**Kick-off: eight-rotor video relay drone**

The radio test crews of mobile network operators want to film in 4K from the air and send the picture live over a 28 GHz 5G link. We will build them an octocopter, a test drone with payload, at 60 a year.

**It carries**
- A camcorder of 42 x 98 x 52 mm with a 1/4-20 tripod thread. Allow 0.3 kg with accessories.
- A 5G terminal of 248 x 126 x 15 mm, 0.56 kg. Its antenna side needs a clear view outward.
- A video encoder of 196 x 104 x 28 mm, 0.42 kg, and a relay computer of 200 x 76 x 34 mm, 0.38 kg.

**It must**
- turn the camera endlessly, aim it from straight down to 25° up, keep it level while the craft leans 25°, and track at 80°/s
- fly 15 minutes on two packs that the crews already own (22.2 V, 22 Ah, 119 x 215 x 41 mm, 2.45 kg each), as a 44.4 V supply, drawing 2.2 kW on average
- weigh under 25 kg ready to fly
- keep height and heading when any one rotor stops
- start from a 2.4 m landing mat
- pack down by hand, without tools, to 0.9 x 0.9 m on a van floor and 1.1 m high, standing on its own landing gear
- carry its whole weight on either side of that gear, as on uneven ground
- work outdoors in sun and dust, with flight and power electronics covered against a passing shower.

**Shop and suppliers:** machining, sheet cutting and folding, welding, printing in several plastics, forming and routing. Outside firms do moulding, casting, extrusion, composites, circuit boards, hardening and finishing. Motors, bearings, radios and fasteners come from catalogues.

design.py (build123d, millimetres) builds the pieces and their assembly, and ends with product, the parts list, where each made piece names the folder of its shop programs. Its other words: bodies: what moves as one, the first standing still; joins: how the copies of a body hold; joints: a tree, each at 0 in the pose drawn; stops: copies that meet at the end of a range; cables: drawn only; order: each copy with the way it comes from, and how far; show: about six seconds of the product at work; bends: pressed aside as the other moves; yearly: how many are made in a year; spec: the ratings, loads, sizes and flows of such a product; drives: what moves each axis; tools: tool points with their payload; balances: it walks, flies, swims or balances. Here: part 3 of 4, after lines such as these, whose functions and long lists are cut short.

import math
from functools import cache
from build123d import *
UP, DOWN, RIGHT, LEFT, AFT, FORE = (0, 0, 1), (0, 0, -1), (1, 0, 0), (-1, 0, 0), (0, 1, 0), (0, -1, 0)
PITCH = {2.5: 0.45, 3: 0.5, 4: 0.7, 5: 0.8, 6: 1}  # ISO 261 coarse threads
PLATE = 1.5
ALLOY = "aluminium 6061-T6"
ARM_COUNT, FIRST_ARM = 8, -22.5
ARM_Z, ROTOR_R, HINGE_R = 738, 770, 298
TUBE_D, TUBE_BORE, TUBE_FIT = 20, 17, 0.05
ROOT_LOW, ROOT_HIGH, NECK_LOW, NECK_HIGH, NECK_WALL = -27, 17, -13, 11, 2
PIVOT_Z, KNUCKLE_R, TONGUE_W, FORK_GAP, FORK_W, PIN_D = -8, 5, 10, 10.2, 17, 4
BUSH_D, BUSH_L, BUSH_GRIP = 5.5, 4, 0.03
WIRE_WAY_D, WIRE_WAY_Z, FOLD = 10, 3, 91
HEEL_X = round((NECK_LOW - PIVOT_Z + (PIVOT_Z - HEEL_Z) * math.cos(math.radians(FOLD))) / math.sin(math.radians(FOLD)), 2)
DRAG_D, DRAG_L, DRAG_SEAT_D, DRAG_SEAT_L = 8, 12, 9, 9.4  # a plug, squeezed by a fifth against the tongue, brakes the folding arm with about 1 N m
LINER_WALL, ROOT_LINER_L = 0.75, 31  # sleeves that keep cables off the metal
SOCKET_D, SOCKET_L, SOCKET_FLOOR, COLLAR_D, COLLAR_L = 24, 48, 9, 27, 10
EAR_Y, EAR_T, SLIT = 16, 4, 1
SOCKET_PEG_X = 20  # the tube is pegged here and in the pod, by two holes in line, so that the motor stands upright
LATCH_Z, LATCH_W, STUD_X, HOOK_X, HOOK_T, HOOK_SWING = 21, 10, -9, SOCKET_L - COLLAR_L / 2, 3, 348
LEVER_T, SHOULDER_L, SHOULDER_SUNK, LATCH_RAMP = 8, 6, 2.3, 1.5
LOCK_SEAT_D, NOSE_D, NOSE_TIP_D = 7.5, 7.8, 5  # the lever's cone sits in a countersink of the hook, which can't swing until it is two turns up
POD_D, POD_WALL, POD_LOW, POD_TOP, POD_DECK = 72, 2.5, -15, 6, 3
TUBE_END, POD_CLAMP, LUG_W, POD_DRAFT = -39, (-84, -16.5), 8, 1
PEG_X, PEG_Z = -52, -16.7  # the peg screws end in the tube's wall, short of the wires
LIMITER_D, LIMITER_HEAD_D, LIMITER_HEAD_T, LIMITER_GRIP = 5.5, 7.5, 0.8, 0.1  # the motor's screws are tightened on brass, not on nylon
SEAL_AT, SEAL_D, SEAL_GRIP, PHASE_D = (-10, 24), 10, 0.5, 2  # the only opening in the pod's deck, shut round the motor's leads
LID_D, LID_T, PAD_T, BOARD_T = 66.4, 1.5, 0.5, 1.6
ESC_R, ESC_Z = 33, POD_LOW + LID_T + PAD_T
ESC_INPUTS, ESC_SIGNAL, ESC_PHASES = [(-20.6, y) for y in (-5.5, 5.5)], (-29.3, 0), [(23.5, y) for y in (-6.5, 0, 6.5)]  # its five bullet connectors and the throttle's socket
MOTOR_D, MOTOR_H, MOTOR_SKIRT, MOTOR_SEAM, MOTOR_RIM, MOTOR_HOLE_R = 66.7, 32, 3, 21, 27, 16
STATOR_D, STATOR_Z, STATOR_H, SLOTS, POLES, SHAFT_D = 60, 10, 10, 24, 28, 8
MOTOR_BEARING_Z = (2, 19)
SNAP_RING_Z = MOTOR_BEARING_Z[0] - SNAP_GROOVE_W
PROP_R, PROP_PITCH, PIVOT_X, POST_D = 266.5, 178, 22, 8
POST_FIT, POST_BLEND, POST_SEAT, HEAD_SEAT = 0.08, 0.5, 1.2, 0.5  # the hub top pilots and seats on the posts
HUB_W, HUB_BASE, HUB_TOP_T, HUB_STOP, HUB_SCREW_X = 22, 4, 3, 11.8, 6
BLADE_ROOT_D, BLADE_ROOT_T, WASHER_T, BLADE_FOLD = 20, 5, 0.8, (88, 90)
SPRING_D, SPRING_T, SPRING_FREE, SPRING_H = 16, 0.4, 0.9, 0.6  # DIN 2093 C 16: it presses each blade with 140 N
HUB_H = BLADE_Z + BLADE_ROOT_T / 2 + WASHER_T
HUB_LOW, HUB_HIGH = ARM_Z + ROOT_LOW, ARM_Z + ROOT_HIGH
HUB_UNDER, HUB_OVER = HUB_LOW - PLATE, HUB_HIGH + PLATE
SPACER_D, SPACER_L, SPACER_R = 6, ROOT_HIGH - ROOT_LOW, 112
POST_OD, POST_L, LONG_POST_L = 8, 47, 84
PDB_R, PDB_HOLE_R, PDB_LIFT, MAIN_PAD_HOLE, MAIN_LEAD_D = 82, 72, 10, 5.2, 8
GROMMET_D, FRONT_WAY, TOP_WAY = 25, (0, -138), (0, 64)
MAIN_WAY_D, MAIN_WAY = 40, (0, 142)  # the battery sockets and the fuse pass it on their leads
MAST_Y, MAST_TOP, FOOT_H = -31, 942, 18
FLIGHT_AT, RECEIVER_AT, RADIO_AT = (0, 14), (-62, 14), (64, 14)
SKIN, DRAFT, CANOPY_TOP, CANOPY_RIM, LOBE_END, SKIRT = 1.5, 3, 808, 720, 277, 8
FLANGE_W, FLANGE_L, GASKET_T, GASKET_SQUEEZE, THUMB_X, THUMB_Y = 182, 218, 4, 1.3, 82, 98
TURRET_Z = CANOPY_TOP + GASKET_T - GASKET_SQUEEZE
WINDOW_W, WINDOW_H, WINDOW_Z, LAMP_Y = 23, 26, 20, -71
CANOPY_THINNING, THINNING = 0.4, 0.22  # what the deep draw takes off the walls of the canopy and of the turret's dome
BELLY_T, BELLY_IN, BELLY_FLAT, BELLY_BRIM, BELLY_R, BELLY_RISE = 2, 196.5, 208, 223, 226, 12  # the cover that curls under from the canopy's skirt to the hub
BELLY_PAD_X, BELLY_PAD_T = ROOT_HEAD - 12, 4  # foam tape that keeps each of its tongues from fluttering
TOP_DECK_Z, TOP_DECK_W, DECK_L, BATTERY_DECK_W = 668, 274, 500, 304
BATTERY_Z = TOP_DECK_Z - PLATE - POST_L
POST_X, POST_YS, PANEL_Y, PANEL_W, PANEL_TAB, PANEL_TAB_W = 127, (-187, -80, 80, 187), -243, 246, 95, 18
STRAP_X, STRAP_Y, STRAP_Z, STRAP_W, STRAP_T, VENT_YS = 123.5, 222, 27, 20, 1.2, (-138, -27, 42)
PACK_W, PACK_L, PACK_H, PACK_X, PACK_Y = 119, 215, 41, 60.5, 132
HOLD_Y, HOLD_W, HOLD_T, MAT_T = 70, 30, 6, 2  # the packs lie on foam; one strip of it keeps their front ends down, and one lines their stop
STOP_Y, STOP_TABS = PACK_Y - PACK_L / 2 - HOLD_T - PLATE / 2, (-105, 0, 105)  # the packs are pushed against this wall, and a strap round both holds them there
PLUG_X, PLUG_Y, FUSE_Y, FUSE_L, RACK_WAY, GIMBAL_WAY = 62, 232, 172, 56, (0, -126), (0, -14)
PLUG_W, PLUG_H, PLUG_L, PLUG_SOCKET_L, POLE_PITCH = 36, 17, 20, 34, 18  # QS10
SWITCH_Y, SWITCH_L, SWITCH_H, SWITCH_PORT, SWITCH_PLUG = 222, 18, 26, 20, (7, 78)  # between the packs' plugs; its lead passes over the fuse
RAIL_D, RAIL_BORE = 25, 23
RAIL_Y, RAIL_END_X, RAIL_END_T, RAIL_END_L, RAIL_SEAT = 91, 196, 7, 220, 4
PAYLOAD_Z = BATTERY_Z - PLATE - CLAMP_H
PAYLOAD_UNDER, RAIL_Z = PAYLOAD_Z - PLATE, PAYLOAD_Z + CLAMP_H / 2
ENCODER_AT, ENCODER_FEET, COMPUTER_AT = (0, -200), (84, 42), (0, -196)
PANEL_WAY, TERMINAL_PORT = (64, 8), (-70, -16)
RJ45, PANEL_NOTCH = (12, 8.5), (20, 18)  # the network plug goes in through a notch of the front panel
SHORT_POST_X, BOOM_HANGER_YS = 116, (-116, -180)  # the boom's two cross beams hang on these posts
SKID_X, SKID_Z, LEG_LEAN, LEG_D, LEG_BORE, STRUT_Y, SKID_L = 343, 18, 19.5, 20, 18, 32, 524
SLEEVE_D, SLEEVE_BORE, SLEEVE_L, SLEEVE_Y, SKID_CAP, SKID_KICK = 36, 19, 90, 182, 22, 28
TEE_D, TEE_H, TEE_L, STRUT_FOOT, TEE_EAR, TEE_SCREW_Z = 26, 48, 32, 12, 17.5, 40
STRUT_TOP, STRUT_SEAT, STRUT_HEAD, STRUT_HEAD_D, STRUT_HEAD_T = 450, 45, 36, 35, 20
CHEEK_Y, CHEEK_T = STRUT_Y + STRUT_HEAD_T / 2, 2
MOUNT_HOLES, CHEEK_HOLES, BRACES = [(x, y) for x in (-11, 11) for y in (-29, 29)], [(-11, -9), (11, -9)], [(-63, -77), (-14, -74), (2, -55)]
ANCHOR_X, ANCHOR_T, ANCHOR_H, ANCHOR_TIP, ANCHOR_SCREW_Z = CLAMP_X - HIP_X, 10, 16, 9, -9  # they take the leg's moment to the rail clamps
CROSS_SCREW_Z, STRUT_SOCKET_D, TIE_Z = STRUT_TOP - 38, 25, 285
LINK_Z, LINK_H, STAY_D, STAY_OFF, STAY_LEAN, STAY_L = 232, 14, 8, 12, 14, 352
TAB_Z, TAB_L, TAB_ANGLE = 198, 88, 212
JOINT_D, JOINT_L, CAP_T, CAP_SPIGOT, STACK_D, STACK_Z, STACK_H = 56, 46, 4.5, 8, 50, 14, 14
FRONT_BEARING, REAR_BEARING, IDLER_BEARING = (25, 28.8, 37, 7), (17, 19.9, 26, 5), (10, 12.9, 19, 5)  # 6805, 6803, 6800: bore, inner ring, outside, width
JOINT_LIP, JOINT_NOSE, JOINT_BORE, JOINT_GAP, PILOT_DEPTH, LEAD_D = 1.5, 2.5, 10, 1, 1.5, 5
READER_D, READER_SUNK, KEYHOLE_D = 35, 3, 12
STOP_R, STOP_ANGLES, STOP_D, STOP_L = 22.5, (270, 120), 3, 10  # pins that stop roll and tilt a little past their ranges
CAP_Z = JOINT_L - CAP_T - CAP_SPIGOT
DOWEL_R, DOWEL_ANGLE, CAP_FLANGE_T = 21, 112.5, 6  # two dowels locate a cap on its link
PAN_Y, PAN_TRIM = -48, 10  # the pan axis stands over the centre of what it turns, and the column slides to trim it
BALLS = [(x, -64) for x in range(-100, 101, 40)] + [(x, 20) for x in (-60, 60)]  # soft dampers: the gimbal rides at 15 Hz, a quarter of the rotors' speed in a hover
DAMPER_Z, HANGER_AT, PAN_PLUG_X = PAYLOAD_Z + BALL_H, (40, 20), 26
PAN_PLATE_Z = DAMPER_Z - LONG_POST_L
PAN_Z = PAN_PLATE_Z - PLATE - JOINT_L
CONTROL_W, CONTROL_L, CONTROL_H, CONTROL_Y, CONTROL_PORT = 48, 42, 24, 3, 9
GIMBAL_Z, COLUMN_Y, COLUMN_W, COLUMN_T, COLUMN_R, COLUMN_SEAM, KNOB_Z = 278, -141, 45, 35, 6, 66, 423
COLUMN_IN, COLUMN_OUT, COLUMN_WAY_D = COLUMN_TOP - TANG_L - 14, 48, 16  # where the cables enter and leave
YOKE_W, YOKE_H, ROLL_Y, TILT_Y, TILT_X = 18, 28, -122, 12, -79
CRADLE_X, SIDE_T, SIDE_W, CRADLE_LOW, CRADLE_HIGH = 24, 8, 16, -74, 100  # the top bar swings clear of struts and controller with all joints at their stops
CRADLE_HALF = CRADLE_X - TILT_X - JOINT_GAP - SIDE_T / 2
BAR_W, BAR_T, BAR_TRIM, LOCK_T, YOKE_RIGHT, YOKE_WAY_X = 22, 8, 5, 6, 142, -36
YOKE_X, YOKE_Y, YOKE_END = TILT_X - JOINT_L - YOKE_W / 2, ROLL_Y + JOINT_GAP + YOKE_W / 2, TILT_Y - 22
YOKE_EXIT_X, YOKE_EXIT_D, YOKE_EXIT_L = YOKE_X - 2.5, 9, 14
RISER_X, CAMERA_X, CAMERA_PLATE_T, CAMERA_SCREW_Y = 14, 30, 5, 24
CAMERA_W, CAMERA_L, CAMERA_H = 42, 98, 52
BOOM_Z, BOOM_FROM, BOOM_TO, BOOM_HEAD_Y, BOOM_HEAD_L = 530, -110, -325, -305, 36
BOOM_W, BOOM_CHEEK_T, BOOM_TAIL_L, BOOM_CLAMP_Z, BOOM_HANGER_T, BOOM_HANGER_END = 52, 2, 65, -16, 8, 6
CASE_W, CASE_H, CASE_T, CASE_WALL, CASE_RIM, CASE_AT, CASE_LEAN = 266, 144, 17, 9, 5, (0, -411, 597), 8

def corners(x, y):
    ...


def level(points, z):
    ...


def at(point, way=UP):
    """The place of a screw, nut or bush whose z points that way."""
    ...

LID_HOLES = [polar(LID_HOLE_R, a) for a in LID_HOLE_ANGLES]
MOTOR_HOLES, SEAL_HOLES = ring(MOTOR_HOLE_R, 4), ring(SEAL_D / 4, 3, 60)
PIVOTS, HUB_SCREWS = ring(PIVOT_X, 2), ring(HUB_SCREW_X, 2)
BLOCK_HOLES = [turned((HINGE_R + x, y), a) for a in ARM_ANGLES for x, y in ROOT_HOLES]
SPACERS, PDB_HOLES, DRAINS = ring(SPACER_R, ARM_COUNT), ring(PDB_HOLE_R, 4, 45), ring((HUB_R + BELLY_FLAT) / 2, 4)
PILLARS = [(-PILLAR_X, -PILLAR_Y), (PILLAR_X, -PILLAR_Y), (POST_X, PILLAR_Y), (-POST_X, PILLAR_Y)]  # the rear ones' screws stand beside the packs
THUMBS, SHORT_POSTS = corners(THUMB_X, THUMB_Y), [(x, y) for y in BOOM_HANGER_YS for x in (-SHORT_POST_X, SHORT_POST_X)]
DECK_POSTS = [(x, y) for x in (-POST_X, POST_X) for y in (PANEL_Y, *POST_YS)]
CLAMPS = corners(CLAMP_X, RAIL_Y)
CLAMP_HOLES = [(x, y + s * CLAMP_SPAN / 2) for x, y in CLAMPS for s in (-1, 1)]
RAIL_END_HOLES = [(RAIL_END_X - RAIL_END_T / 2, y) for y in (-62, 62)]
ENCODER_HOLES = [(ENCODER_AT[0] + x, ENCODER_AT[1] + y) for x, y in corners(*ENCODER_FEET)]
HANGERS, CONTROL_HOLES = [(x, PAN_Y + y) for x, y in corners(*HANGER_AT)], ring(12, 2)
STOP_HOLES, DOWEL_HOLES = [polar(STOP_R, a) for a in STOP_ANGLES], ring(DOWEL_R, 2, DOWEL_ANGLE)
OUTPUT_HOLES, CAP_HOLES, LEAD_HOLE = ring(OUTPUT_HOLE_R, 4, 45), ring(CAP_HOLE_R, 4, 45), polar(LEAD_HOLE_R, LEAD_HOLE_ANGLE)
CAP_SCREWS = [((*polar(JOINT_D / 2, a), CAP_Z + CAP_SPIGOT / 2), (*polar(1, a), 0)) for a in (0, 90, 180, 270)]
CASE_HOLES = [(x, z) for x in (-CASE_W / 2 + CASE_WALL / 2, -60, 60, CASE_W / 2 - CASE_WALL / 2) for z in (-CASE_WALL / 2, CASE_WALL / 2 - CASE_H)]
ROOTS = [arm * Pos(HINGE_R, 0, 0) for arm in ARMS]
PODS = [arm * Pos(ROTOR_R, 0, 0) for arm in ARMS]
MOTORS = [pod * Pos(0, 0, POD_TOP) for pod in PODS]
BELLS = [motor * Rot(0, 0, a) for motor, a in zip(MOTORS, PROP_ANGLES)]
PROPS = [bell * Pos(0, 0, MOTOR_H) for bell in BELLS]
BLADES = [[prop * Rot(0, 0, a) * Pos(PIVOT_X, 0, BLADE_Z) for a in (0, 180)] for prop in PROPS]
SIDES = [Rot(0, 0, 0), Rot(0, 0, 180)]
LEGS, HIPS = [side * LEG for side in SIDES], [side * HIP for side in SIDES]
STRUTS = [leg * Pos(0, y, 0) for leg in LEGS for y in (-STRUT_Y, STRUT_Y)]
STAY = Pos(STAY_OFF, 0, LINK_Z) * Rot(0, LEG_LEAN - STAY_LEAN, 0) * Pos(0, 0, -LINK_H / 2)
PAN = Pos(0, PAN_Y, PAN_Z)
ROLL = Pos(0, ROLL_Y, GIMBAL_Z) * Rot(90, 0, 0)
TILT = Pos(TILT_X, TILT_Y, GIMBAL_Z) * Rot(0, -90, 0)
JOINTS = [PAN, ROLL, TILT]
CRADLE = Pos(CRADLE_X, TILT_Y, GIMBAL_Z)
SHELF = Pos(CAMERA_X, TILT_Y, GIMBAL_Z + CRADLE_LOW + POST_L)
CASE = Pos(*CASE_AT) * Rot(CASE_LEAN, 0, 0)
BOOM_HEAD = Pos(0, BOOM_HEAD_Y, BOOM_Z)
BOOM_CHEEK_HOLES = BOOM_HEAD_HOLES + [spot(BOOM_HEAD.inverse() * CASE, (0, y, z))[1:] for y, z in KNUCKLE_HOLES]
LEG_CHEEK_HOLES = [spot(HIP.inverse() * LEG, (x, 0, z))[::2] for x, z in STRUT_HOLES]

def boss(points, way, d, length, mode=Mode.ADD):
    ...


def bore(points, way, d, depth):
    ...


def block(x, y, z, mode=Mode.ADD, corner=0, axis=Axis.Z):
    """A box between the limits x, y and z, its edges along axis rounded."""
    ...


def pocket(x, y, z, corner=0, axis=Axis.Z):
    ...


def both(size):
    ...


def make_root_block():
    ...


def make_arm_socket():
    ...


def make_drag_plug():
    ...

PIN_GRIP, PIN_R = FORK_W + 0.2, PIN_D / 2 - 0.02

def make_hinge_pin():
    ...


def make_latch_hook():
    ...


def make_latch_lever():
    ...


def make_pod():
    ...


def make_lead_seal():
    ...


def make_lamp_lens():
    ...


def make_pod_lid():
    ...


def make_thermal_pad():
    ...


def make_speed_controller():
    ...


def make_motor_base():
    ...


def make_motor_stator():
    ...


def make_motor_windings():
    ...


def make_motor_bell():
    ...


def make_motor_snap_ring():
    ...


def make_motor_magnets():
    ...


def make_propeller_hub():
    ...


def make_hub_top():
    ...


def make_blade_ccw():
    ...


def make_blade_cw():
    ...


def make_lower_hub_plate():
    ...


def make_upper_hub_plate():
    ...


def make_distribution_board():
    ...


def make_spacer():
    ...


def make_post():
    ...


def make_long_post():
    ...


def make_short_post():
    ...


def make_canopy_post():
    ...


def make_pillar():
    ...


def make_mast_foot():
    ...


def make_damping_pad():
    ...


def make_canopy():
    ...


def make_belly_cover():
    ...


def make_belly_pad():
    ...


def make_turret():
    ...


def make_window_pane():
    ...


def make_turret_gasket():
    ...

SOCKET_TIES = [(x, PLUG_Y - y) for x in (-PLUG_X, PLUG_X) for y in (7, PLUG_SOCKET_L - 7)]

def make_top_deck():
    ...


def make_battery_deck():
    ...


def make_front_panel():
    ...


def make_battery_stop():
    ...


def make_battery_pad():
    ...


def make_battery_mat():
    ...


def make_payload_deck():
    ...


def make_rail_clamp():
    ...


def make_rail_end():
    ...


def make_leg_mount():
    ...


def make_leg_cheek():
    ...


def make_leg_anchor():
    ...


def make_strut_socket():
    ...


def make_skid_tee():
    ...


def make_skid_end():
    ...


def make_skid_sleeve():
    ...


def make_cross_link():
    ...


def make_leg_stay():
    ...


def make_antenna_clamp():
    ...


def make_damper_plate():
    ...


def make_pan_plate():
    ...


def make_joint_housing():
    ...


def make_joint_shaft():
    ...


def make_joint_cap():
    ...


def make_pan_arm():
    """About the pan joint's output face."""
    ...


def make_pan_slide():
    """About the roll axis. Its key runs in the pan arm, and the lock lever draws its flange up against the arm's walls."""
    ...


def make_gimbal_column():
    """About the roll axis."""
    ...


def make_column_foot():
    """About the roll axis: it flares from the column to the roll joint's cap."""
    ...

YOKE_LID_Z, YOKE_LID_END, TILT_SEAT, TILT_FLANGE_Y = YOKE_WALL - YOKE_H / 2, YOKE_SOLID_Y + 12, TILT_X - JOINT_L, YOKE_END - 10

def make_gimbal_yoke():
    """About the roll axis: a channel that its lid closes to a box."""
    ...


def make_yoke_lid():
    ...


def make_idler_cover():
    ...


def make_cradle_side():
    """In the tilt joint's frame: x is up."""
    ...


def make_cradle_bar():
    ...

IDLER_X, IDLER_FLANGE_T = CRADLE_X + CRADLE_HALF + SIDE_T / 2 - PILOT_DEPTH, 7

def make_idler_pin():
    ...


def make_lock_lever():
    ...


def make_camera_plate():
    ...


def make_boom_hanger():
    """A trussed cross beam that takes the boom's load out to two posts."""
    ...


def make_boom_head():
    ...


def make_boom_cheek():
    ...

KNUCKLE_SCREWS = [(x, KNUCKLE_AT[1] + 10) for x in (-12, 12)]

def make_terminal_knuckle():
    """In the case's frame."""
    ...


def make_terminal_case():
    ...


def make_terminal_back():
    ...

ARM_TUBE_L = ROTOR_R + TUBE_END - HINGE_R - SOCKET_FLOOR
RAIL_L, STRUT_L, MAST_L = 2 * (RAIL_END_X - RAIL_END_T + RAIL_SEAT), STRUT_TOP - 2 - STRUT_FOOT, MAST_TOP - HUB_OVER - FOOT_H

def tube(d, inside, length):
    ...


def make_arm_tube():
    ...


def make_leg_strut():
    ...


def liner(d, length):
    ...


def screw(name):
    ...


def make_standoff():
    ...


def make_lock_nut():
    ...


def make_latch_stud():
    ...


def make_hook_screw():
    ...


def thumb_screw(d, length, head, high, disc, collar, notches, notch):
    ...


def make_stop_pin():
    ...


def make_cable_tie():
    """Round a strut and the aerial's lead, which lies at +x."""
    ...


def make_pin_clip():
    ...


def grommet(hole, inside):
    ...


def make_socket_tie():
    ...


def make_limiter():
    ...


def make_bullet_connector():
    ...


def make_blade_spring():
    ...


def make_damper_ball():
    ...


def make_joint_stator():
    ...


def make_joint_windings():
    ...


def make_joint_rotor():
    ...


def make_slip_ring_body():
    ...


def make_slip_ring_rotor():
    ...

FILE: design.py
def port(point, way, mouth=(6, 6)):
    """The mouth of a keyed socket in the side of a bought unit."""
    with Locations(Plane(point, x_dir=Vector(way).cross(Vector(UP)), z_dir=way)):
        Box(*mouth, 10, mode=Mode.SUBTRACT)


def unit(width, length, height, corner, ports=(), port_z=None):
    """A cased electronic unit, with sockets (x, 1 aft or -1 forward) in its ends."""
    with BuildPart() as case:
        block(both(width), both(length), (0, height), corner=corner)
        chamfer(case.faces().sort_by(Axis.Z)[-1].edges(), 1)
        for x, end in ports:
            port((x, end * length / 2, port_z or height / 2), (0, -end, 0))
    return case.part


def make_video_encoder():
    with BuildPart() as encoder:
        with Locations((0, 0, 3)):
            add(unit(196, 104, 25, 3, [(40, 1), (64, 1), (TERMINAL_PORT[0], -1)]))
        port((98, -28, 17), LEFT, RJ45)
        boss(level(corners(*ENCODER_FEET), 0), UP, 10, 3)
        bore(level(corners(*ENCODER_FEET), 0), UP, 3, 8)
    return encoder.part


def make_relay_computer():
    with BuildPart() as computer:
        add(unit(200, 76, 34, 5, [(-40, 1)], PANEL_WAY[1]))
        port((PANEL_WAY[0], -38, PANEL_WAY[1]), AFT, RJ45)
    return computer.part


def make_gimbal_controller():
    with BuildPart() as controller:
        add(unit(CONTROL_L, CONTROL_W, CONTROL_H, 3, corners(CONTROL_PORT, 1)))
        bore(level(CONTROL_HOLES, CONTROL_H), DOWN, 3, 6)
    return controller.part


def make_safety_switch():
    with BuildPart() as switch:
        add(unit(24, SWITCH_L, SWITCH_H, 3, [(0, -1)], SWITCH_PORT))
        boss([(0, SWITCH_L / 2, SWITCH_H / 2)], AFT, 12, 3)  # its button, with the lamp in it
    return switch.part


def make_gnss_antenna():
    with BuildPart() as antenna:
        boss([(0, 0, 0)], UP, 61, 14)
        fillet(antenna.edges().filter_by(GeomType.CIRCLE).sort_by(Axis.Z)[-1], 5)
    return antenna.part


def make_battery_strap():
    with BuildPart() as strap:  # over the packs' rear ends and the end strap, and under the deck
        width, over = 2 * PACK_X + PACK_W, [STRAP_Z + z for z in both(STRAP_W)]
        block(both(width + 2 * STRAP_T), both(STRAP_W), (-PLATE - STRAP_T, MAT_T + PACK_H + STRAP_T), corner=1.5, axis=Axis.Y)
        block(both(width + 4 * STRAP_T), both(STRAP_W), (over[0] - STRAP_T, over[1] + STRAP_T), corner=1, axis=Axis.Y)
        pocket(both(width), both(STRAP_W), (-PLATE, MAT_T + PACK_H))
        pocket(both(width + 2 * STRAP_T), both(STRAP_W), over)
    return strap.part


def make_end_strap():
    with BuildPart() as strap:  # round the packs and the stop; it closes at the open rear
        half, fore, aft = PACK_X + PACK_W / 2, STOP_Y - PLATE / 2, PACK_Y + PACK_L / 2
        block(both(2 * (half + STRAP_T)), (fore - STRAP_T, aft + STRAP_T), both(STRAP_W), corner=1.5)
        pocket(both(2 * half), (fore, aft), both(STRAP_W))
    return strap.part


def make_camera():
    with BuildPart() as camera:
        block(both(CAMERA_W), (-22, CAMERA_L - 30), (0, CAMERA_H), corner=16, axis=Axis.Y)
        chamfer(camera.faces().sort_by(Axis.Y)[0].edges() + camera.faces().sort_by(Axis.Y)[-1].edges(), 3)
        block(both(CAMERA_W - 14), (-15, CAMERA_L - 45), (0, 8))
        boss([(0, CAMERA_L - 30, CAMERA_H - 21)], AFT, 34, 8)
        bore([(0, CAMERA_L - 22, CAMERA_H - 21)], FORE, 27, 2)
        bore([(0, CAMERA_SCREW_Y, 0)], UP, 6.35, 7)
        port((CAMERA_W / 2, 5, 19), LEFT)
    return camera.part


def make_plug_socket():
    with BuildPart() as socket:  # QS10
        block(both(PLUG_W), (-PLUG_SOCKET_L, 0), (0, PLUG_H), corner=5, axis=Axis.Y)
        pocket(both(PLUG_W - 5), (-16, 0), (2.5, PLUG_H - 2.5))
    return socket.part


def make_battery_plug():
    with BuildPart() as plug:  # QS10
        block(both(PLUG_W), (0, PLUG_L), (0, PLUG_H), corner=5, axis=Axis.Y)
        block(both(PLUG_W - 4.94), (-15, 0), (2.47, PLUG_H - 2.47))
    return plug.part


def make_terminal():
    with BuildPart() as terminal:
        block(both(CASE_W - 2 * CASE_WALL - 0.6), (2, CASE_T), (CASE_WALL - CASE_H + 0.3, -CASE_WALL - 0.3), corner=6, axis=Axis.Y)
        port((TERMINAL_PORT[0], CASE_T, TERMINAL_PORT[1]), FORE)
    return terminal.part


PDB_Z = HUB_LOW + PDB_LIFT
CONTROLLER = Pos(0, CONTROL_Y, PAN_Z - JOINT_GAP - SIDE_T - CONTROL_H) * Rot(0, 0, 90)
LEVER_Z = LATCH_Z + HOOK_T + (NOSE_D - LOCK_SEAT_D) / 2
CAMERA = SHELF * Pos(0, 0, CAMERA_PLATE_T)
TAB = STRUTS[0] * Pos(0, 0, TAB_Z) * Rot(0, 0, TAB_ANGLE)
TIE = TAB * Pos(0, 0, TIE_Z - TAB_Z)
OUTWARD = [strut * Rot(0, 0, 180 * (k % 2)) for k, strut in enumerate(STRUTS)]
ANCHORS = [hip * Pos(ANCHOR_X, 0, 0) * Rot(0, 0, a) for hip in HIPS for a in (180, 0)]
CAP_LINER_L = JOINT_L - READER_SUNK - CAP_Z
FAR_SIDE = CRADLE * Rot(0, 0, 180) * CRADLE.inverse() * TILT
IDLER = at((YOKE_RIGHT - YOKE_W / 2 + 2, TILT_Y, GIMBAL_Z), RIGHT)

if __name__ == "__main__":
    root_block, arm_socket, hinge_pin, latch_hook, latch_lever = make_root_block(), make_arm_socket(), make_hinge_pin(), make_latch_hook(), make_latch_lever()
    pod_shell, lamp_lens, pod_lid, thermal_pad, speed_controller = make_pod(), make_lamp_lens(), make_pod_lid(), make_thermal_pad(), make_speed_controller()
    motor_base, motor_stator, motor_windings, motor_bell, motor_magnets = make_motor_base(), make_motor_stator(), make_motor_windings(), make_motor_bell(), make_motor_magnets()
    propeller_hub, hub_top, blade_ccw, blade_cw = make_propeller_hub(), make_hub_top(), make_blade_ccw(), make_blade_cw()
    short_spacer, post, long_post, pillar, mast_foot, canopy_post = make_spacer(), make_post(), make_long_post(), make_pillar(), make_mast_foot(), make_canopy_post()
    rail_clamp, rail_end, leg_mount, leg_cheek, strut_socket = make_rail_clamp(), make_rail_end(), make_leg_mount(), make_leg_cheek(), make_strut_socket()
    skid_tee, skid_end, skid_sleeve, cross_link, leg_stay = make_skid_tee(), make_skid_end(), make_skid_sleeve(), make_cross_link(), make_leg_stay()
    joint_housing, joint_shaft, joint_cap, cradle_side, cradle_bar = make_joint_housing(), make_joint_shaft(), make_joint_cap(), make_cradle_side(), make_cradle_bar()
    lock_lever, boom_hanger, boom_cheek, leg_anchor, short_post = make_lock_lever(), make_boom_hanger(), make_boom_cheek(), make_leg_anchor(), make_short_post()
    stop_pin, pin_clip, latch_stud, hook_screw, lock_nut, deck_grommet = make_stop_pin(), make_pin_clip(), make_latch_stud(), make_hook_screw(), make_lock_nut(), grommet(GROMMET_D, 19)
    joint_stator, joint_windings, joint_rotor, damper_ball, socket_tie = make_joint_stator(), make_joint_windings(), make_joint_rotor(), make_damper_ball(), make_socket_tie()
    drag_plug, lead_seal, limiter, bullet_connector, blade_spring = make_drag_plug(), make_lead_seal(), make_limiter(), make_bullet_connector(), make_blade_spring()
    plug_socket, battery_plug, battery_strap, battery = make_plug_socket(), make_battery_plug(), make_battery_strap(), unit(PACK_W, PACK_L, PACK_H, 4)
    arm_tube, rail, strut_tube, skid = make_arm_tube(), tube(RAIL_D, RAIL_BORE, RAIL_L), make_leg_strut(), tube(LEG_D, LEG_BORE, SKID_L)
    motor_bearing, blade_washer, standoff, hinge_bush = tube(16, SHAFT_D, 5), tube(16, POST_D + 0.2, WASHER_T), make_standoff(), tube(BUSH_D + BUSH_GRIP, PIN_D, BUSH_L)
    hook_washer, turret_screw, thumb = tube(9, 4.3, 0.5), *(thumb_screw(4, length, 16, 9.5, 3.5, 8, 23, 1.2) for length in (10, 20))
    front_inner, rear_inner, idler_inner = (tube(inner, d, width) for d, inner, outer, width in (FRONT_BEARING, REAR_BEARING, IDLER_BEARING))
    front_outer, rear_outer, idler_outer = (tube(outer, inner + 0.1, width) for d, inner, outer, width in (FRONT_BEARING, REAR_BEARING, IDLER_BEARING))
    root_liner, socket_liner, cap_liner, shaft_liner = liner(WIRE_WAY_D, ROOT_LINER_L), liner(WIRE_WAY_D, SOCKET_FLOOR), liner(LEAD_D, CAP_LINER_L), liner(JOINT_BORE, SIDE_T - PILOT_DEPTH)
    belly_pad, battery_pad, flange_liner, axis_liner = make_belly_pad(), make_battery_pad(), liner(LEAD_D + 1, CAP_FLANGE_T), liner(KEYHOLE_D, CAP_FLANGE_T)
    encoder_ring, encoder_reader, motor_snap_ring = tube(21, 15, 2), tube(READER_D - 0.2, 11, BOARD_T), make_motor_snap_ring()

    assembly = Compound(children=[
        Pos(0, 0, HUB_UNDER) * make_lower_hub_plate(),  # Lower hub plate-1
        Pos(0, 0, HUB_HIGH) * make_upper_hub_plate(),  # Upper hub plate-1
        *[root * root_block for root in ROOTS],  # Root block
        *[root * arm_socket for root in ROOTS],  # Arm socket
        *[root * at((0, s * TONGUE_W / 2, PIVOT_Z), (0, -s, 0)) * hinge_bush for root in ROOTS for s in (-1, 1)],  # Hinge bush
        *[root * at(((HEEL_X - DRAG_SEAT_L - KNUCKLE_R - DRAG_L) / 2, 0, PIVOT_Z), RIGHT) * drag_plug for root in ROOTS],  # Drag plug
        *[root * at((-KNUCKLE_R - 1, 0, WIRE_WAY_Z), LEFT) * root_liner for root in ROOTS],  # Root wire sleeve
        *[root * at((0, 0, WIRE_WAY_Z), RIGHT) * socket_liner for root in ROOTS],  # Socket wire sleeve
        *[root * at((0, FORK_W / 2, PIVOT_Z), AFT) * hinge_pin for root in ROOTS],  # Hinge pin
        *[root * Pos(0, FORK_W / 2 - PIN_GRIP - 0.05, PIVOT_Z) * Rot(90, 0, 0) * Rot(0, 0, 90) * pin_clip for root in ROOTS],  # Pin clip
        *[root * Pos(HOOK_X, 0, LATCH_Z) * latch_hook for root in ROOTS],  # Latch hook
        *[root * Pos(HOOK_X, 0, LATCH_Z + HOOK_T) * hook_washer for root in ROOTS],  # Hook wave washer
        *[root * Pos(HOOK_X, 0, LATCH_Z - SHOULDER_SUNK) * hook_screw for root in ROOTS],  # Hook screw
        *[root * Pos(STUD_X, 0, LATCH_Z + HOOK_T + 7) * latch_stud for root in ROOTS],  # Latch stud
        *[root * Pos(STUD_X, 0, LEVER_Z) * latch_lever for root in ROOTS],  # Latch lever
        *[root * Pos(HOOK_X, y, EAR_T) * screw("ISO4762 M2.5x8") for root in ROOTS for y in (-EAR_Y, EAR_Y)],  # Collar screw
        *[root * arm_tube for root in ROOTS],  # Arm tube
        *[root * at((SOCKET_PEG_X, 0, NECK_LOW), DOWN) * screw("ISO7380 M3x4") for root in ROOTS],  # Socket peg screw
        *[pod * pod_shell for pod in PODS],  # Motor pod
        *[pod * at((POD_CLAMP[0], -LUG_W / 2, POD_CLAMP[1]), FORE) * screw("ISO4762 M3x14") for pod in PODS],  # Pod clamp screw
        *[pod * Pos(POD_CLAMP[0], LUG_W / 2, POD_CLAMP[1]) * Rot(-90, 0, 0) * lock_nut for pod in PODS],  # Pod clamp nut
        *[pod * at((PEG_X, 0, PEG_Z), DOWN) * screw("ISO7380 M3x8") for pod in PODS],  # Pod peg screw
        *[pod * lamp_lens for pod in PODS],  # Lamp lens
        *[pod * Pos(*SEAL_AT, POD_TOP - POD_DECK) * lead_seal for pod in PODS],  # Lead seal
        *[pod * Pos(0, 0, POD_LOW) * pod_lid for pod in PODS],  # Pod lid
        *[pod * Pos(0, 0, POD_LOW + LID_T) * thermal_pad for pod in PODS],  # Thermal pad
        *[pod * Pos(0, 0, ESC_Z) * speed_controller for pod in PODS],  # Speed controller
        *[pod * Pos(x, y, ESC_Z + BOARD_T) * bullet_connector for pod in PODS for x, y in ESC_INPUTS + ESC_PHASES],  # Bullet connector
        *[pod * at(p, DOWN) * screw("TAPPING 2.9x13") for pod in PODS for p in level(LID_HOLES, POD_LOW)],  # Lid screw
        *[motor * motor_base for motor in MOTORS],  # Motor base
        *[motor * Pos(0, 0, STATOR_Z) * motor_stator for motor in MOTORS],  # Motor stator
        *[motor * Pos(0, 0, STATOR_Z + STATOR_H / 2) * motor_windings for motor in MOTORS],  # Motor windings
        *[motor * Pos(0, 0, z) * motor_bearing for motor in MOTORS for z in MOTOR_BEARING_Z],  # Motor bearing
        *[bell * motor_bell for bell in BELLS],  # Motor bell
        *[bell * Pos(0, 0, STATOR_Z) * motor_magnets for bell in BELLS],  # Motor magnets
        *[bell * Pos(0, 0, SNAP_RING_Z) * motor_snap_ring for bell in BELLS],  # Motor snap ring
        *[motor * at(p, DOWN) * limiter for motor in MOTORS for p in level(MOTOR_HOLES, -POD_DECK)],  # Compression limiter

        *[motor * at(p, DOWN) * screw("ISO7380 M3x8") for motor in MOTORS for p in level(MOTOR_HOLES, -POD_DECK - LIMITER_HEAD_T)],  # Motor screw
        *[prop * propeller_hub for prop in PROPS],  # Propeller hub
        *[prop * Pos(x, y, HUB_BASE) * screw("ISO4762 M3x10") for prop in PROPS for x, y in HUB_SCREWS],  # Propeller screw
        *[place * blade_ccw for pair in BLADES[0::2] for place in pair],  # Blade CCW
        *[place * blade_cw for pair in BLADES[1::2] for place in pair],  # Blade CW
        *[prop * Pos(x, y, z) * blade_washer for prop in PROPS for z in (HUB_BASE + SPRING_H, HUB_H - WASHER_T) for x, y in PIVOTS],  # Blade washer
        *[prop * Pos(x, y, HUB_BASE) * blade_spring for prop in PROPS for x, y in PIVOTS],  # Blade spring
        *[prop * Pos(0, 0, HUB_H) * hub_top for prop in PROPS],  # Hub top
        *[prop * Pos(x, y, HUB_H + HUB_TOP_T - HEAD_SEAT) * screw("ISO7380 M3x10") for prop in PROPS for x, y in PIVOTS],  # Blade screw

        *[Pos(x, y, HUB_LOW) * short_spacer for x, y in SPACERS],  # Spacer
        *[at(p, DOWN) * screw("ISO7380 M3x8") for p in level(BLOCK_HOLES + SPACERS, HUB_UNDER)],  # Hub screw
        *[Pos(*p) * screw("ISO7380 M3x8") for p in level(BLOCK_HOLES + SPACERS, HUB_OVER)],  # Hub screw
        Pos(0, 0, PDB_Z) * make_distribution_board(),  # Distribution board-1
        *[Pos(x, y, HUB_LOW) * standoff for x, y in PDB_HOLES],  # Board standoff
        *[at((x, y, z), way) * screw("ISO7380 M3x6") for z, way in ((HUB_UNDER, DOWN), (PDB_Z + BOARD_T, UP)) for x, y in PDB_HOLES],  # Board screw
        *[Pos(*p) * deck_grommet for p in ((*FRONT_WAY, HUB_LOW), (*GIMBAL_WAY, PAYLOAD_Z), (*TOP_WAY, HUB_OVER), (*FRONT_WAY, TOP_DECK_Z), (*RACK_WAY, BATTERY_Z))],  # Grommet
        Pos(*MAIN_WAY, HUB_LOW) * grommet(MAIN_WAY_D, 32),  # Main grommet-1
        Pos(*FLIGHT_AT, HUB_OVER) * make_damping_pad(),  # Damping pad-1
        Pos(*FLIGHT_AT, HUB_OVER + 5) * unit(42, 64, 20, 3, [(-13, 1), (0, 1), (13, 1), (-13, -1), (13, -1)]),  # Flight controller-1
        Pos(*RECEIVER_AT, HUB_OVER) * unit(26, 46, 13, 2, [(0, 1), (0, -1)]),  # Receiver-1
        Pos(*RADIO_AT, HUB_OVER) * unit(32, 56, 14, 2, [(-7, 1), (0, -1)]),  # Telemetry radio-1
        *[at((0, MAST_Y, z), way) * mast_foot for z, way in ((HUB_OVER, UP), (MAST_TOP, DOWN))],  # Mast foot
        Pos(0, MAST_Y, HUB_OVER + FOOT_H / 2) * tube(STAY_D, STAY_D - 2, MAST_L),  # Mast-1
        Pos(0, MAST_Y, MAST_TOP) * make_gnss_antenna(),  # GNSS antenna-1
        *[Pos(x, y, HUB_OVER) * canopy_post for x, y in THUMBS],  # Canopy post
        *[at(p, DOWN) * screw("ISO7380 M4x10") for p in level(THUMBS + [(0, MAST_Y)], HUB_HIGH)],  # Upper plate screw
        Pos(0, 0, ARM_Z) * make_canopy(),  # Canopy-1
        Pos(0, 0, HUB_UNDER) * Rot(180, 0, 0) * make_belly_cover(),  # Belly cover-1
        *[root * Pos(BELLY_PAD_X, 0, (NECK_LOW + HUB_UNDER + BELLY_RISE - ARM_Z - BELLY_PAD_T) / 2) * belly_pad for root in ROOTS],  # Belly pad
        Pos(0, 0, CANOPY_TOP - GASKET_SQUEEZE / 2) * make_turret_gasket(),  # Turret gasket-1
        Pos(0, 0, TURRET_Z) * make_turret(),  # Turret-1
        Pos(0, 0, TURRET_Z) * make_window_pane(),  # Window pane-1
        Pos(0, LAMP_Y, CANOPY_TOP - CANOPY_THINNING) * unit(26, 12, 36, 3, [(0, 1)]),  # Status lamp-1
        *[Pos(x, y, TURRET_Z + SKIN) * turret_screw for x, y in THUMBS],  # Turret screw

        *[Pos(x, y, TOP_DECK_Z) * pillar for x, y in PILLARS],  # Pillar
        *[at((x, y, z), way) * screw("ISO7380 M5x12") for z, way in ((HUB_LOW, UP), (TOP_DECK_Z - PLATE, DOWN)) for x, y in PILLARS],  # Pillar screw
        Pos(0, 0, TOP_DECK_Z - PLATE) * make_top_deck(),  # Top deck-1
        Pos(0, 0, BATTERY_Z - PLATE) * make_battery_deck(),  # Battery deck-1
        Pos(0, PANEL_Y + PLATE / 2, BATTERY_Z + POST_L / 2) * Rot(90, 0, 0) * make_front_panel(),  # Front panel-1
        Pos(0, STOP_Y + PLATE / 2, BATTERY_Z + POST_L / 2) * Rot(90, 0, 0) * make_battery_stop(),  # Battery stop-1
        *[place * battery_pad for place in (Pos(0, HOLD_Y, TOP_DECK_Z - PLATE - HOLD_T), Pos(0, PACK_Y - PACK_L / 2, BATTERY_Z + POST_L / 2) * Rot(90, 0, 0))],  # Battery pad
        Pos(0, PACK_Y, BATTERY_Z) * make_battery_mat(),  # Battery mat-1
        *[Pos(x, y, BATTERY_Z) * post for x, y in DECK_POSTS],  # Post
        *[at((x, y, z), way) * screw("ISO7380 M4x10") for z, way in ((TOP_DECK_Z, UP), (BATTERY_Z - PLATE, DOWN)) for x, y in DECK_POSTS],  # Deck screw
        *[Pos(x, PACK_Y, BATTERY_Z + MAT_T) * battery for x in (-PACK_X, PACK_X)],  # Battery
        Pos(0, STRAP_Y, BATTERY_Z) * battery_strap,  # Battery strap-1
        Pos(0, 0, BATTERY_Z + STRAP_Z) * make_end_strap(),  # Battery end strap-1
        *[Pos(x, PLUG_Y, TOP_DECK_Z) * plug_socket for x in (-PLUG_X, PLUG_X)],  # Battery socket
        *[Pos(x, y, TOP_DECK_Z) * socket_tie for x, y in SOCKET_TIES],  # Socket tie
        *[Pos(x, PLUG_Y, TOP_DECK_Z) * battery_plug for x in (-PLUG_X, PLUG_X)],  # Battery plug
        Pos(0, FUSE_Y, TOP_DECK_Z) * unit(FUSE_L, 22, 16, 3),  # Main fuse-1
        Pos(0, SWITCH_Y, TOP_DECK_Z) * make_safety_switch(),  # Safety switch-1
        Pos(*COMPUTER_AT, BATTERY_Z) * make_relay_computer(),  # Relay computer-1
        *[Pos(x, y, RAIL_Z) * Rot(0, 0, 180) * rail_clamp for x, y in CLAMPS],  # Rail clamp
        *[at((-RAIL_L / 2, y, RAIL_Z), RIGHT) * rail for y in (-RAIL_Y, RAIL_Y)],  # Rail
        *[side * Pos(RAIL_END_X - RAIL_END_T, 0, PAYLOAD_Z) * rail_end for side in SIDES],  # Rail end
        *[Pos(x, y, BATTERY_Z) * screw("ISO4762 M3x50") for x, y in CLAMP_HOLES],  # Rail bolt
        *[Pos(x, y, PAYLOAD_Z) * short_post for x, y in SHORT_POSTS],  # Short post
        *[Pos(x, y, BATTERY_Z) * screw("ISO7380 M4x10") for x, y in SHORT_POSTS],  # Short post screw
        *[side * at(p, DOWN) * screw("ISO7380 M3x8") for side in SIDES for p in level(RAIL_END_HOLES, PAYLOAD_UNDER)],  # Rail end screw
        Pos(0, 0, PAYLOAD_UNDER) * make_payload_deck(),  # Payload deck-1
        Pos(*ENCODER_AT, PAYLOAD_Z) * make_video_encoder(),  # Video encoder-1
        *[at(p, DOWN) * screw("ISO7380 M3x8") for p in level(ENCODER_HOLES, PAYLOAD_UNDER)],  # Encoder screw

        *[hip * leg_mount for hip in HIPS],  # Leg mount
        *[hip * Pos(x, y, PLATE) * screw("ISO7380 M4x12") for hip in HIPS for x, y in MOUNT_HOLES],  # Mount screw
        *[hip * Pos(0, y, 0) * Rot(90, 0, 0) * leg_cheek for hip in HIPS for y in (-CHEEK_Y, CHEEK_Y + CHEEK_T)],  # Leg cheek
        *[hip * at((x, s * (CHEEK_Y + CHEEK_T), z), (0, s, 0)) * screw("ISO7380 M3x8") for hip in HIPS for s in (-1, 1) for x, z in CHEEK_HOLES],  # Cheek screw
        *[hip * at((x, s * (CHEEK_Y + CHEEK_T), z), (0, s, 0)) * screw("ISO4762 M3x30") for hip in HIPS for s in (-1, 1) for x, z in LEG_CHEEK_HOLES],  # Strut screw
        *[hip * at((x, -SPACER_L / 2, z), AFT) * short_spacer for hip in HIPS for x, z in LEG_CHEEK_HOLES],  # Spacer
        *[hip * at((x, -CHEEK_Y, z), AFT) * long_post for hip in HIPS for x, z in BRACES],  # Long post
        *[hip * at((x, s * (CHEEK_Y + CHEEK_T), z), (0, s, 0)) * screw("ISO7380 M4x10") for hip in HIPS for s in (-1, 1) for x, z in BRACES],  # Brace screw
        *[place * leg_anchor for place in ANCHORS],  # Leg anchor
        *[place * at((0, CHEEK_Y, ANCHOR_SCREW_Z), FORE) * screw("ISO7380 M4x10") for place in ANCHORS],  # Anchor screw
        *[strut * Pos(0, 0, STRUT_TOP) * strut_socket for strut in OUTWARD],  # Strut socket
        *[strut * Pos(0, 0, STRUT_FOOT) * strut_tube for strut in OUTWARD],  # Leg strut
        *[strut * at((0, -STRUT_SOCKET_D / 2, CROSS_SCREW_Z), FORE) * screw("TAPPING 2.9x6.5") for strut in OUTWARD],  # Socket cross screw
        *[leg * Pos(0, 0, LINK_Z) * cross_link for leg in LEGS],  # Cross link
        *[leg * STAY * leg_stay for leg in LEGS],  # Leg stay
        *[strut * skid_tee for strut in STRUTS],  # Skid tee
        *[strut * Pos(TEE_EAR, y, 4) * screw("ISO4762 M3x14") for strut in STRUTS for y in (-9, 9)],  # Tee screw
        *[strut * at((TEE_EAR, y, -4), DOWN) * lock_nut for strut in STRUTS for y in (-9, 9)],  # Tee nut
        *[place * at((-TEE_EAR, -4, 0), FORE) * screw("ISO4762 M3x14") for place in [strut * Pos(0, 0, TEE_SCREW_Z) for strut in STRUTS] + [TAB]],  # Strut clamp screw
        *[place * at((-TEE_EAR, 4, 0), AFT) * lock_nut for place in [strut * Pos(0, 0, TEE_SCREW_Z) for strut in STRUTS] + [TAB]],  # Strut clamp nut
        *[leg * at((0, -SKID_L / 2, 0), AFT) * skid for leg in LEGS],  # Skid
        *[at((x, -SLEEVE_Y, SKID_Z), AFT) * skid_sleeve for x in (SKID_X, -SKID_X)],  # Red sleeve
        *[at((x, SLEEVE_Y, SKID_Z), AFT) * skid_sleeve for x in (SKID_X, -SKID_X)],  # Blue sleeve
        *[Pos(x, 0, SKID_Z) * end * Pos(0, SKID_L / 2, 0) * skid_end for x in (SKID_X, -SKID_X) for end in SIDES],  # Skid end
        TAB * make_antenna_clamp(),  # Antenna clamp-1
        TAB * Pos(TAB_L - 36, -3, 0) * Rot(90, 0, 0) * unit(64, 14, 2, 2),  # Telemetry antenna-1
        TIE * make_cable_tie(),  # Cable tie-1

        *[Pos(x, y, PAYLOAD_Z) * damper_ball for x, y in BALLS],  # Damper ball
        Pos(0, 0, DAMPER_Z) * make_damper_plate(),  # Damper plate-1
        CONTROLLER * make_gimbal_controller(),  # Gimbal controller-1
        *[CONTROLLER * Pos(x, y, CONTROL_H + SIDE_T) * screw("ISO4762 M3x12") for x, y in CONTROL_HOLES],  # Controller screw
        *[Pos(x, y, PAN_PLATE_Z) * long_post for x, y in HANGERS],  # Long post
        *[at((x, y, z), way) * screw("ISO7380 M4x10") for z, way in ((DAMPER_Z + PLATE, UP), (PAN_PLATE_Z - PLATE, DOWN)) for x, y in HANGERS],  # Gimbal post screw
        Pos(0, PAN_Y, PAN_PLATE_Z - PLATE) * make_pan_plate(),  # Pan plate-1
        *[PAN * Pos(x, y, JOINT_L + PLATE) * screw("ISO7380 M3x8") for x, y in CAP_HOLES],  # Pan plate screw
        Pos(0, PAN_Y, PAN_PLATE_Z) * make_slip_ring_body(),  # Slip ring body-1
        Pos(0, PAN_Y, PAN_PLATE_Z) * make_slip_ring_rotor(),  # Slip ring rotor-1
        Pos(PAN_PLUG_X, PAN_Y, PAN_PLATE_Z) * unit(10, 20, 9, 1.5, [(0, 1), (0, -1)]),  # Pan lead connector-1
        *[joint * joint_housing for joint in JOINTS],  # Joint housing
        *[joint * Pos(x, y, -STOP_L / 2) * stop_pin for joint, (x, y) in zip((ROLL, TILT), STOP_HOLES)],  # Stop pin
        *[joint * Pos(x, y, JOINT_L - STOP_L / 2) * stop_pin for joint in JOINTS[1:] for x, y in DOWEL_HOLES],  # Cap dowel
        *[joint * joint_shaft for joint in JOINTS],  # Joint shaft
        *[joint * joint_cap for joint in JOINTS],  # Joint cap
        *[joint * Pos(*LEAD_HOLE, CAP_Z) * cap_liner for joint in JOINTS],  # Cap wire sleeve
        *[joint * Pos(*LEAD_HOLE, JOINT_L) * flange_liner for joint in JOINTS],  # Flange wire sleeve
        *[joint * Pos(0, 0, JOINT_L) * axis_liner for joint in JOINTS[1:]],  # Axis wire sleeve
        *[joint * at(p, way) * screw("ISO7380 M3x8") for joint in JOINTS for p, way in CAP_SCREWS],  # Cap screw
        *[joint * Pos(0, 0, STACK_Z) * joint_stator for joint in JOINTS],  # Gimbal stator
        *[joint * at((0, 0, z), way) * joint_windings for joint in JOINTS for z, way in ((STACK_Z, DOWN), (STACK_Z + STACK_H, UP))],  # Gimbal windings
        *[joint * Pos(0, 0, STACK_Z - 2) * joint_rotor for joint in JOINTS],  # Gimbal rotor
        *[joint * Pos(0, 0, JOINT_LIP) * front_inner for joint in JOINTS],  # Output bearing inner
        *[joint * Pos(0, 0, JOINT_LIP) * front_outer for joint in JOINTS],  # Output bearing outer
        *[joint * Pos(0, 0, CAP_Z) * rear_inner for joint in JOINTS],  # Rear bearing inner
        *[joint * Pos(0, 0, CAP_Z) * rear_outer for joint in JOINTS],  # Rear bearing outer
        *[joint * Pos(0, 0, CAP_Z + 6) * encoder_ring for joint in JOINTS],  # Encoder ring
        *[joint * Pos(0, 0, JOINT_L - READER_SUNK) * encoder_reader for joint in JOINTS],  # Encoder reader
        *[joint * at(p, DOWN) * screw("ISO4762 M3x12") for joint in JOINTS + [FAR_SIDE] for p in level(OUTPUT_HOLES, -JOINT_GAP - SIDE_T)],  # Output screw
        *[joint * Pos(x, y, JOINT_L + CAP_FLANGE_T) * screw("ISO4762 M3x12") for joint in JOINTS[1:] for x, y in CAP_HOLES],  # Joint screw
        PAN * make_pan_arm(),  # Pan arm-1
        *[joint * at((0, 0, -JOINT_NOSE), DOWN) * shaft_liner for joint in JOINTS],  # Shaft wire sleeve
        Pos(0, 0, GIMBAL_Z) * make_pan_slide(),  # Pan slide-1
        Pos(0, 0, GIMBAL_Z) * make_gimbal_column(),  # Gimbal column-1
        Pos(0, 0, GIMBAL_Z) * make_column_foot(),  # Column foot-1
        at((0, COLUMN_Y + COLUMN_T / 2, GIMBAL_Z + COLUMN_IN), AFT) * grommet(COLUMN_WAY_D, 12),  # Column grommet-1
        at((-COLUMN_W / 2, COLUMN_Y, KNOB_Z), LEFT) * thumb_screw(6, 20, 32, 21, 11, 12, 7, 9.6),  # Column knob-1
        Pos(0, COLUMN_Y, PAN_Z - JOINT_GAP) * lock_lever,  # Lock lever-1
        Pos(0, COLUMN_Y, PAN_Z - JOINT_GAP + LOCK_T) * screw("ISO7380 M4x25"),  # Lever screw-1
        Pos(0, 0, GIMBAL_Z) * make_gimbal_yoke(),  # Gimbal yoke-1
        Pos(0, 0, GIMBAL_Z - YOKE_H / 2) * make_yoke_lid(),  # Yoke lid-1
        Pos(YOKE_WAY_X, YOKE_Y, GIMBAL_Z + YOKE_LID_Z) * grommet(JOINT_BORE, 7),  # Yoke grommet-1
        at((YOKE_EXIT_X, YOKE_END, GIMBAL_Z), FORE) * liner(YOKE_EXIT_D, YOKE_EXIT_L),  # Yoke wire sleeve-1
        *[place * cradle_side for place in (TILT, FAR_SIDE)],  # Cradle side
        *[CRADLE * Pos(0, 0, z) * Rot(a, 0, 0) * cradle_bar for z, a in ((CRADLE_LOW, 180), (CRADLE_HIGH, 0))],  # Cradle bar
        *[CRADLE * Pos(x, 0, CRADLE_HIGH + BAR_T) * screw("ISO7380 M4x16") for x in both(2 * CRADLE_HALF)],  # Bar screw
        *[CRADLE * Pos(x, 0, CRADLE_LOW - BAR_T - LOCK_T) * Rot(0, 0, -90) * lock_lever for x in both(2 * CRADLE_HALF)],  # Lock lever
        *[CRADLE * at((x, 0, CRADLE_LOW - BAR_T - LOCK_T), DOWN) * thumb for x in both(2 * CRADLE_HALF)],  # Thumb screw
        IDLER * idler_inner,  # Idler bearing inner-1
        IDLER * idler_outer,  # Idler bearing outer-1
        at((IDLER_X, TILT_Y, GIMBAL_Z), RIGHT) * make_idler_pin(),  # Idler pin-1
        at((YOKE_RIGHT + YOKE_W / 2, TILT_Y, GIMBAL_Z), LEFT) * make_idler_cover(),  # Idler cover-1
        *[SHELF * Pos(x, 0, -POST_L) * post for x in both(2 * RISER_X)],  # Post
        *[SHELF * at((x, 0, -POST_L - BAR_T / 2), DOWN) * screw("ISO7380 M4x12") for x in both(2 * RISER_X)],  # Riser screw
        *[SHELF * Pos(x, 0, CAMERA_PLATE_T - 2.5) * screw("ISO7380 M4x10") for x in both(2 * RISER_X)],  # Shelf screw
        SHELF * make_camera_plate(),  # Camera plate-1
        CAMERA * make_camera(),  # Camera-1
        SHELF * at((0, CAMERA_SCREW_Y, 0), DOWN) * thumb_screw(6.35, 10, 16, 6, 3, 12, 12, 2),  # Tripod screw-1
        CAMERA * Pos(0, -37, 0) * unit(38, 26, 38, 3, [(-10, -1), (10, -1)]),  # Video converter-1

        *[Pos(0, y, BOOM_Z) * boom_hanger for y in BOOM_HANGER_YS],  # Boom hanger
        *[at(p, DOWN) * screw("ISO7380 M4x16") for p in level(SHORT_POSTS, PAYLOAD_UNDER - BOOM_HANGER_END)],  # Hanger screw
        *[at((8, y, BOOM_Z + BOOM_CLAMP_Z), RIGHT) * screw("ISO4762 M4x16") for y in BOOM_HANGER_YS],  # Boom clamp screw
        at((0, BOOM_FROM, BOOM_Z), FORE) * tube(LEG_D, LEG_BORE, BOOM_FROM - BOOM_TO),  # Boom-1
        BOOM_HEAD * make_boom_head(),  # Boom head-1
        *[BOOM_HEAD * Plane.YZ.offset(x).location * boom_cheek for x in (-BOOM_W / 2 - BOOM_CHEEK_T, BOOM_W / 2)],  # Boom cheek
        *[BOOM_HEAD * at((s * (BOOM_W / 2 + BOOM_CHEEK_T), y, z), (s, 0, 0)) * screw("ISO7380 M4x10") for s in (-1, 1) for y, z in BOOM_CHEEK_HOLES],  # Boom cheek screw
        CASE * make_terminal_knuckle(),  # Terminal knuckle-1
        *[CASE * at((x, CASE_T, z), FORE) * screw("ISO7380 M4x10") for x, z in KNUCKLE_SCREWS],  # Knuckle screw
        CASE * Pos(0, CASE_T + PLATE, 0) * Rot(90, 0, 0) * make_terminal_back(),  # Terminal back-1
        CASE * make_terminal_case(),  # Terminal case-1
        CASE * make_terminal(),  # Terminal-1
        *[CASE * at((x, CASE_T + PLATE, z), AFT) * screw("TAPPING 2.9x13") for x, z in CASE_HOLES],  # Case screw
    ])


BLACK, NYLON, SILVER, BRIGHT = "black anodised", "#1b1b1c plastic", "#c9ccd0 paint", "aluminium"
ARM_NUMBERS = range(ARM_COUNT)
MOTOR = "brushless outrunner motor 6010, 130 KV, 44.4 V 25 A, 50 N thrust, sensorless"
GIMBAL_MOTOR = "frameless torque motor 50 x 14, bore 26, 0.42 N m, gimbal winding 4.8 ohm 2.5 A 30 W"
ENCODER, SLIP_RING = "absolute magnetic ring encoder 35 x 11, 14 bit", "capsule slip ring 16 x 34, 24 ways 2 A with video"


def made(material, finish, *names):
    return {name: {"folder": name.lower().replace(" ", "_"), "material": material, "finish": finish} for name in names}


def standard(size, *names):
    return {name: {"bought": size} for name in names}


def plated(size, *names):
    return {name: {"bought": size, "finish": "zinc steel"} for name in names}


def bought(name, material, finish, grams, **more):
    return {"bought": name, "material": material, "finish": finish, "grams": grams, **more}


def carbon_tube(d, inside, length, more=""):
    return bought(f"carbon fibre tube {d} x {inside}, cut to {length:.0f}{more}", "carbon fibre", "#48484a plastic", round(math.pi / 4 * (d * d - inside * inside) * length * 0.00155))


def wire_sleeve(d, length, material="PVC"):
    return bought(f"{material} wire sleeve {d} x {d - 2 * LINER_WALL}, cut to {length:g}", material, "black plastic", round(math.pi * (d - LINER_WALL) * LINER_WALL * length * 0.0012, 1))


def threads(points, way, d, length, male=False):
    return [{"male": male, "d": d, "pitch": PITCH.get(d, 1.27), "from": list(p), "to": list(Vector(p) + Vector(way) * length)} for p in points]


def nth(name, k, count=1):
    """The k-th set of count copies of a piece."""
    return [f"{name}-{k * count + i + 1}" for i in range(count)]


def every(name, count, first=1):
    return [f"{name}-{i}" for i in range(first, first + count)]


def one(name, k):
    return f"{name}-{k + 1}"


def blades(k):
    return nth("Blade CW" if k % 2 else "Blade CCW", k // 2, 2)


def put(copies, way=UP, travel=60, **more):
    return {"put": [copies] if isinstance(copies, str) else copies, "from": list(way), "travel": travel, **more}


def group(name, *steps):
    return {"group": name, "steps": list(steps)}


PIECES = {
    **made(ALLOY, BLACK, "Lower hub plate", "Upper hub plate", "Top deck", "Battery deck", "Payload deck", "Front panel", "Battery stop", "Leg cheek", "Damper plate", "Pan plate", "Boom cheek", "Terminal back"),
    **made(ALLOY, BLACK, "Root block", "Arm socket", "Latch lever", "Pod lid", "Propeller hub", "Hub top", "Mast foot", "Rail clamp", "Rail end", "Leg mount", "Strut socket", "Joint housing", "Joint cap", "Pan arm",
           "Cradle side", "Cradle bar", "Camera plate", "Boom hanger", "Boom head", "Terminal knuckle", "Leg anchor", "Short post", "Pan slide", "Gimbal column", "Column foot", "Gimbal yoke", "Yoke lid", "Idler cover"),
    **made(ALLOY, BRIGHT, "Spacer", "Post", "Long post", "Canopy post", "Pillar", "Leg stay", "Joint shaft"),
    **made(ALLOY, "#a81c24 anodised", "Lock lever"),
    **made("stainless steel 420", "stainless steel", "Hinge pin"),
    **made("stainless steel 303", "stainless steel", "Idler pin"),
    **made("stainless spring steel 301", "#77777a stainless steel", "Latch hook"),
    **made("PA12", NYLON, "Skid tee", "Skid end", "Cross link", "Antenna clamp", "Terminal case"),
    **made("ABS", SILVER, "Canopy", "Turret"),  # mica paint, which the satellite antenna can see through
    **made("ABS", "black plastic", "Belly cover"),
    **made("resin", "clear", "Window pane"),
    **made("rubber EPDM", "black rubber", "Drag plug"),  # 90 Shore A
    **made("PA6-GF30", NYLON, "Motor pod"),
    **made("PA6-GF30", "#4a4d52 plastic", "Blade CCW", "Blade CW"),
    **made("PA12", "#e4e6ea plastic", "Lamp lens"),
    **made("silicone", "#8fa3b5 plastic", "Thermal pad"),
    **made("silicone", "black plastic", "Lead seal"),
    **made("foam", "#303030 plastic", "Turret gasket", "Damping pad", "Battery pad", "Battery mat", "Belly pad"),  # the gasket is closed-cell EPDM
    **made("FR4", "green", "Speed controller", "Distribution board"),
    "Red sleeve": {"folder": "skid_sleeve", "material": "foam", "finish": "#ee2f48 plastic"},
    "Blue sleeve": {"folder": "skid_sleeve", "material": "foam", "finish": "#2c7fe0 plastic"},
    "Arm tube": carbon_tube(TUBE_D, TUBE_BORE, ARM_TUBE_L, ", with two cross holes in line"), "Rail": carbon_tube(RAIL_D, RAIL_BORE, RAIL_L), "Mast": carbon_tube(STAY_D, STAY_D - 2, MAST_L),
    "Leg strut": carbon_tube(LEG_D, LEG_BORE, STRUT_L, ", with a cross hole"), "Skid": carbon_tube(LEG_D, LEG_BORE, SKID_L), "Boom": carbon_tube(LEG_D, LEG_BORE, BOOM_FROM - BOOM_TO),
    "Motor base": bought(MOTOR, "aluminium 7075", BLACK, 23, threads=threads(level(MOTOR_HOLES, 0), UP, 3, 5)),
    "Motor stator": bought(MOTOR, "laminated silicon steel", "steel", 82),
    "Motor windings": bought(MOTOR, "copper", "copper", 42),
    "Motor bearing": bought(MOTOR, "bearing steel", "steel", 4),
    "Motor bell": bought(MOTOR, "aluminium and steel", BLACK, 52, threads=threads(level(HUB_SCREWS, MOTOR_H), DOWN, 3, 7)),
    "Motor magnets": bought(MOTOR, "neodymium magnets", "nickel", 23),
    "Motor snap ring": bought(MOTOR, "spring steel", "blackened steel", 0.2),
    "Gimbal stator": bought(GIMBAL_MOTOR, "laminated silicon steel", "steel", 69),
    "Gimbal windings": bought(GIMBAL_MOTOR, "copper, potted", "copper", 21.5),
    "Gimbal rotor": bought(GIMBAL_MOTOR, "steel ring with neodymium magnets", "nickel", 49),
    "Encoder ring": bought(ENCODER, "ferrite magnet", "black plastic", 2),
    "Encoder reader": bought(ENCODER, "FR4", "green", 3),
    "Slip ring body": bought(SLIP_RING, "PC", "black plastic", 12),
    "Slip ring rotor": bought(SLIP_RING, "PC", "black plastic", 4),
    "Damper ball": bought("hollow silicone gimbal damper ball 20 x 15, for 10 mm holes, 3 N/mm, 5 N", "silicone", "black rubber", 3.4, flexible=True),
    "Battery": bought("lithium polymer battery pack 6S 22.2 V 22 Ah 25C, with protection and thermistor", "lithium polymer cells", "#202226 plastic", 2450),
    "Battery strap": bought("hook and loop battery strap 20 x 700", "fabric", "black fabric", 12, flexible=True),
    "Battery end strap": bought("hook and loop battery strap 20 x 1100", "fabric", "black fabric", 19, flexible=True),
    "Battery socket": bought("QS10 battery connector, half with shrouded pins, 180 A, 300 A peak", "PA6", "black plastic", 26),
    "Battery plug": bought("QS10-S anti-spark battery connector, half with sockets, 180 A, 300 A peak", "PA6", "black plastic", 24),
    "Bullet connector": bought("3.5 mm bullet connector, board socket and low side-entry plug, 40 A", "brass", "gold", 1.1),
    "Pan lead connector": bought("latching wire-to-wire connector pair, 8 ways 5 A", "PA66", "black plastic", 2),
    "Main fuse": bought("inline fuse holder with MIDI fuse 175 A 70 V", "PA6", "black plastic", 35),
    "Safety switch": bought("sealed momentary press switch with lamp, 12 V 0.2 W", "PA6", "#a81c24 plastic", 14),
    "Flight controller": bought("flight controller with gyros, accelerometers and barometer, 12 V 5 W", "aluminium case", "#55585c plastic", 66),
    "Receiver": bought("2.4 GHz radio control receiver with two S.Bus ports, 5 V 0.4 W", "ABS", "black plastic", 12),
    "Telemetry radio": bought("920 MHz telemetry radio, 5 V 1 W", "ABS", "black plastic", 24),
    "Telemetry antenna": bought("920 MHz strip antenna", "ABS", "black plastic", 3),
    "GNSS antenna": bought("GNSS receiver with compass, 5 V 0.5 W", "ABS", "#e0e0e0 plastic", 60),
    "Status lamp": bought("status lamp module with service port, 5 V 0.5 W", "ABS", "#4c4c48 plastic", 12),
    "Gimbal controller": bought("three-axis brushless gimbal controller with S.Bus input, 44.4 V 100 W, 5 A peak a motor", "aluminium case", "black plastic", 70, threads=threads(level(CONTROL_HOLES, CONTROL_H), DOWN, 3, 6)),
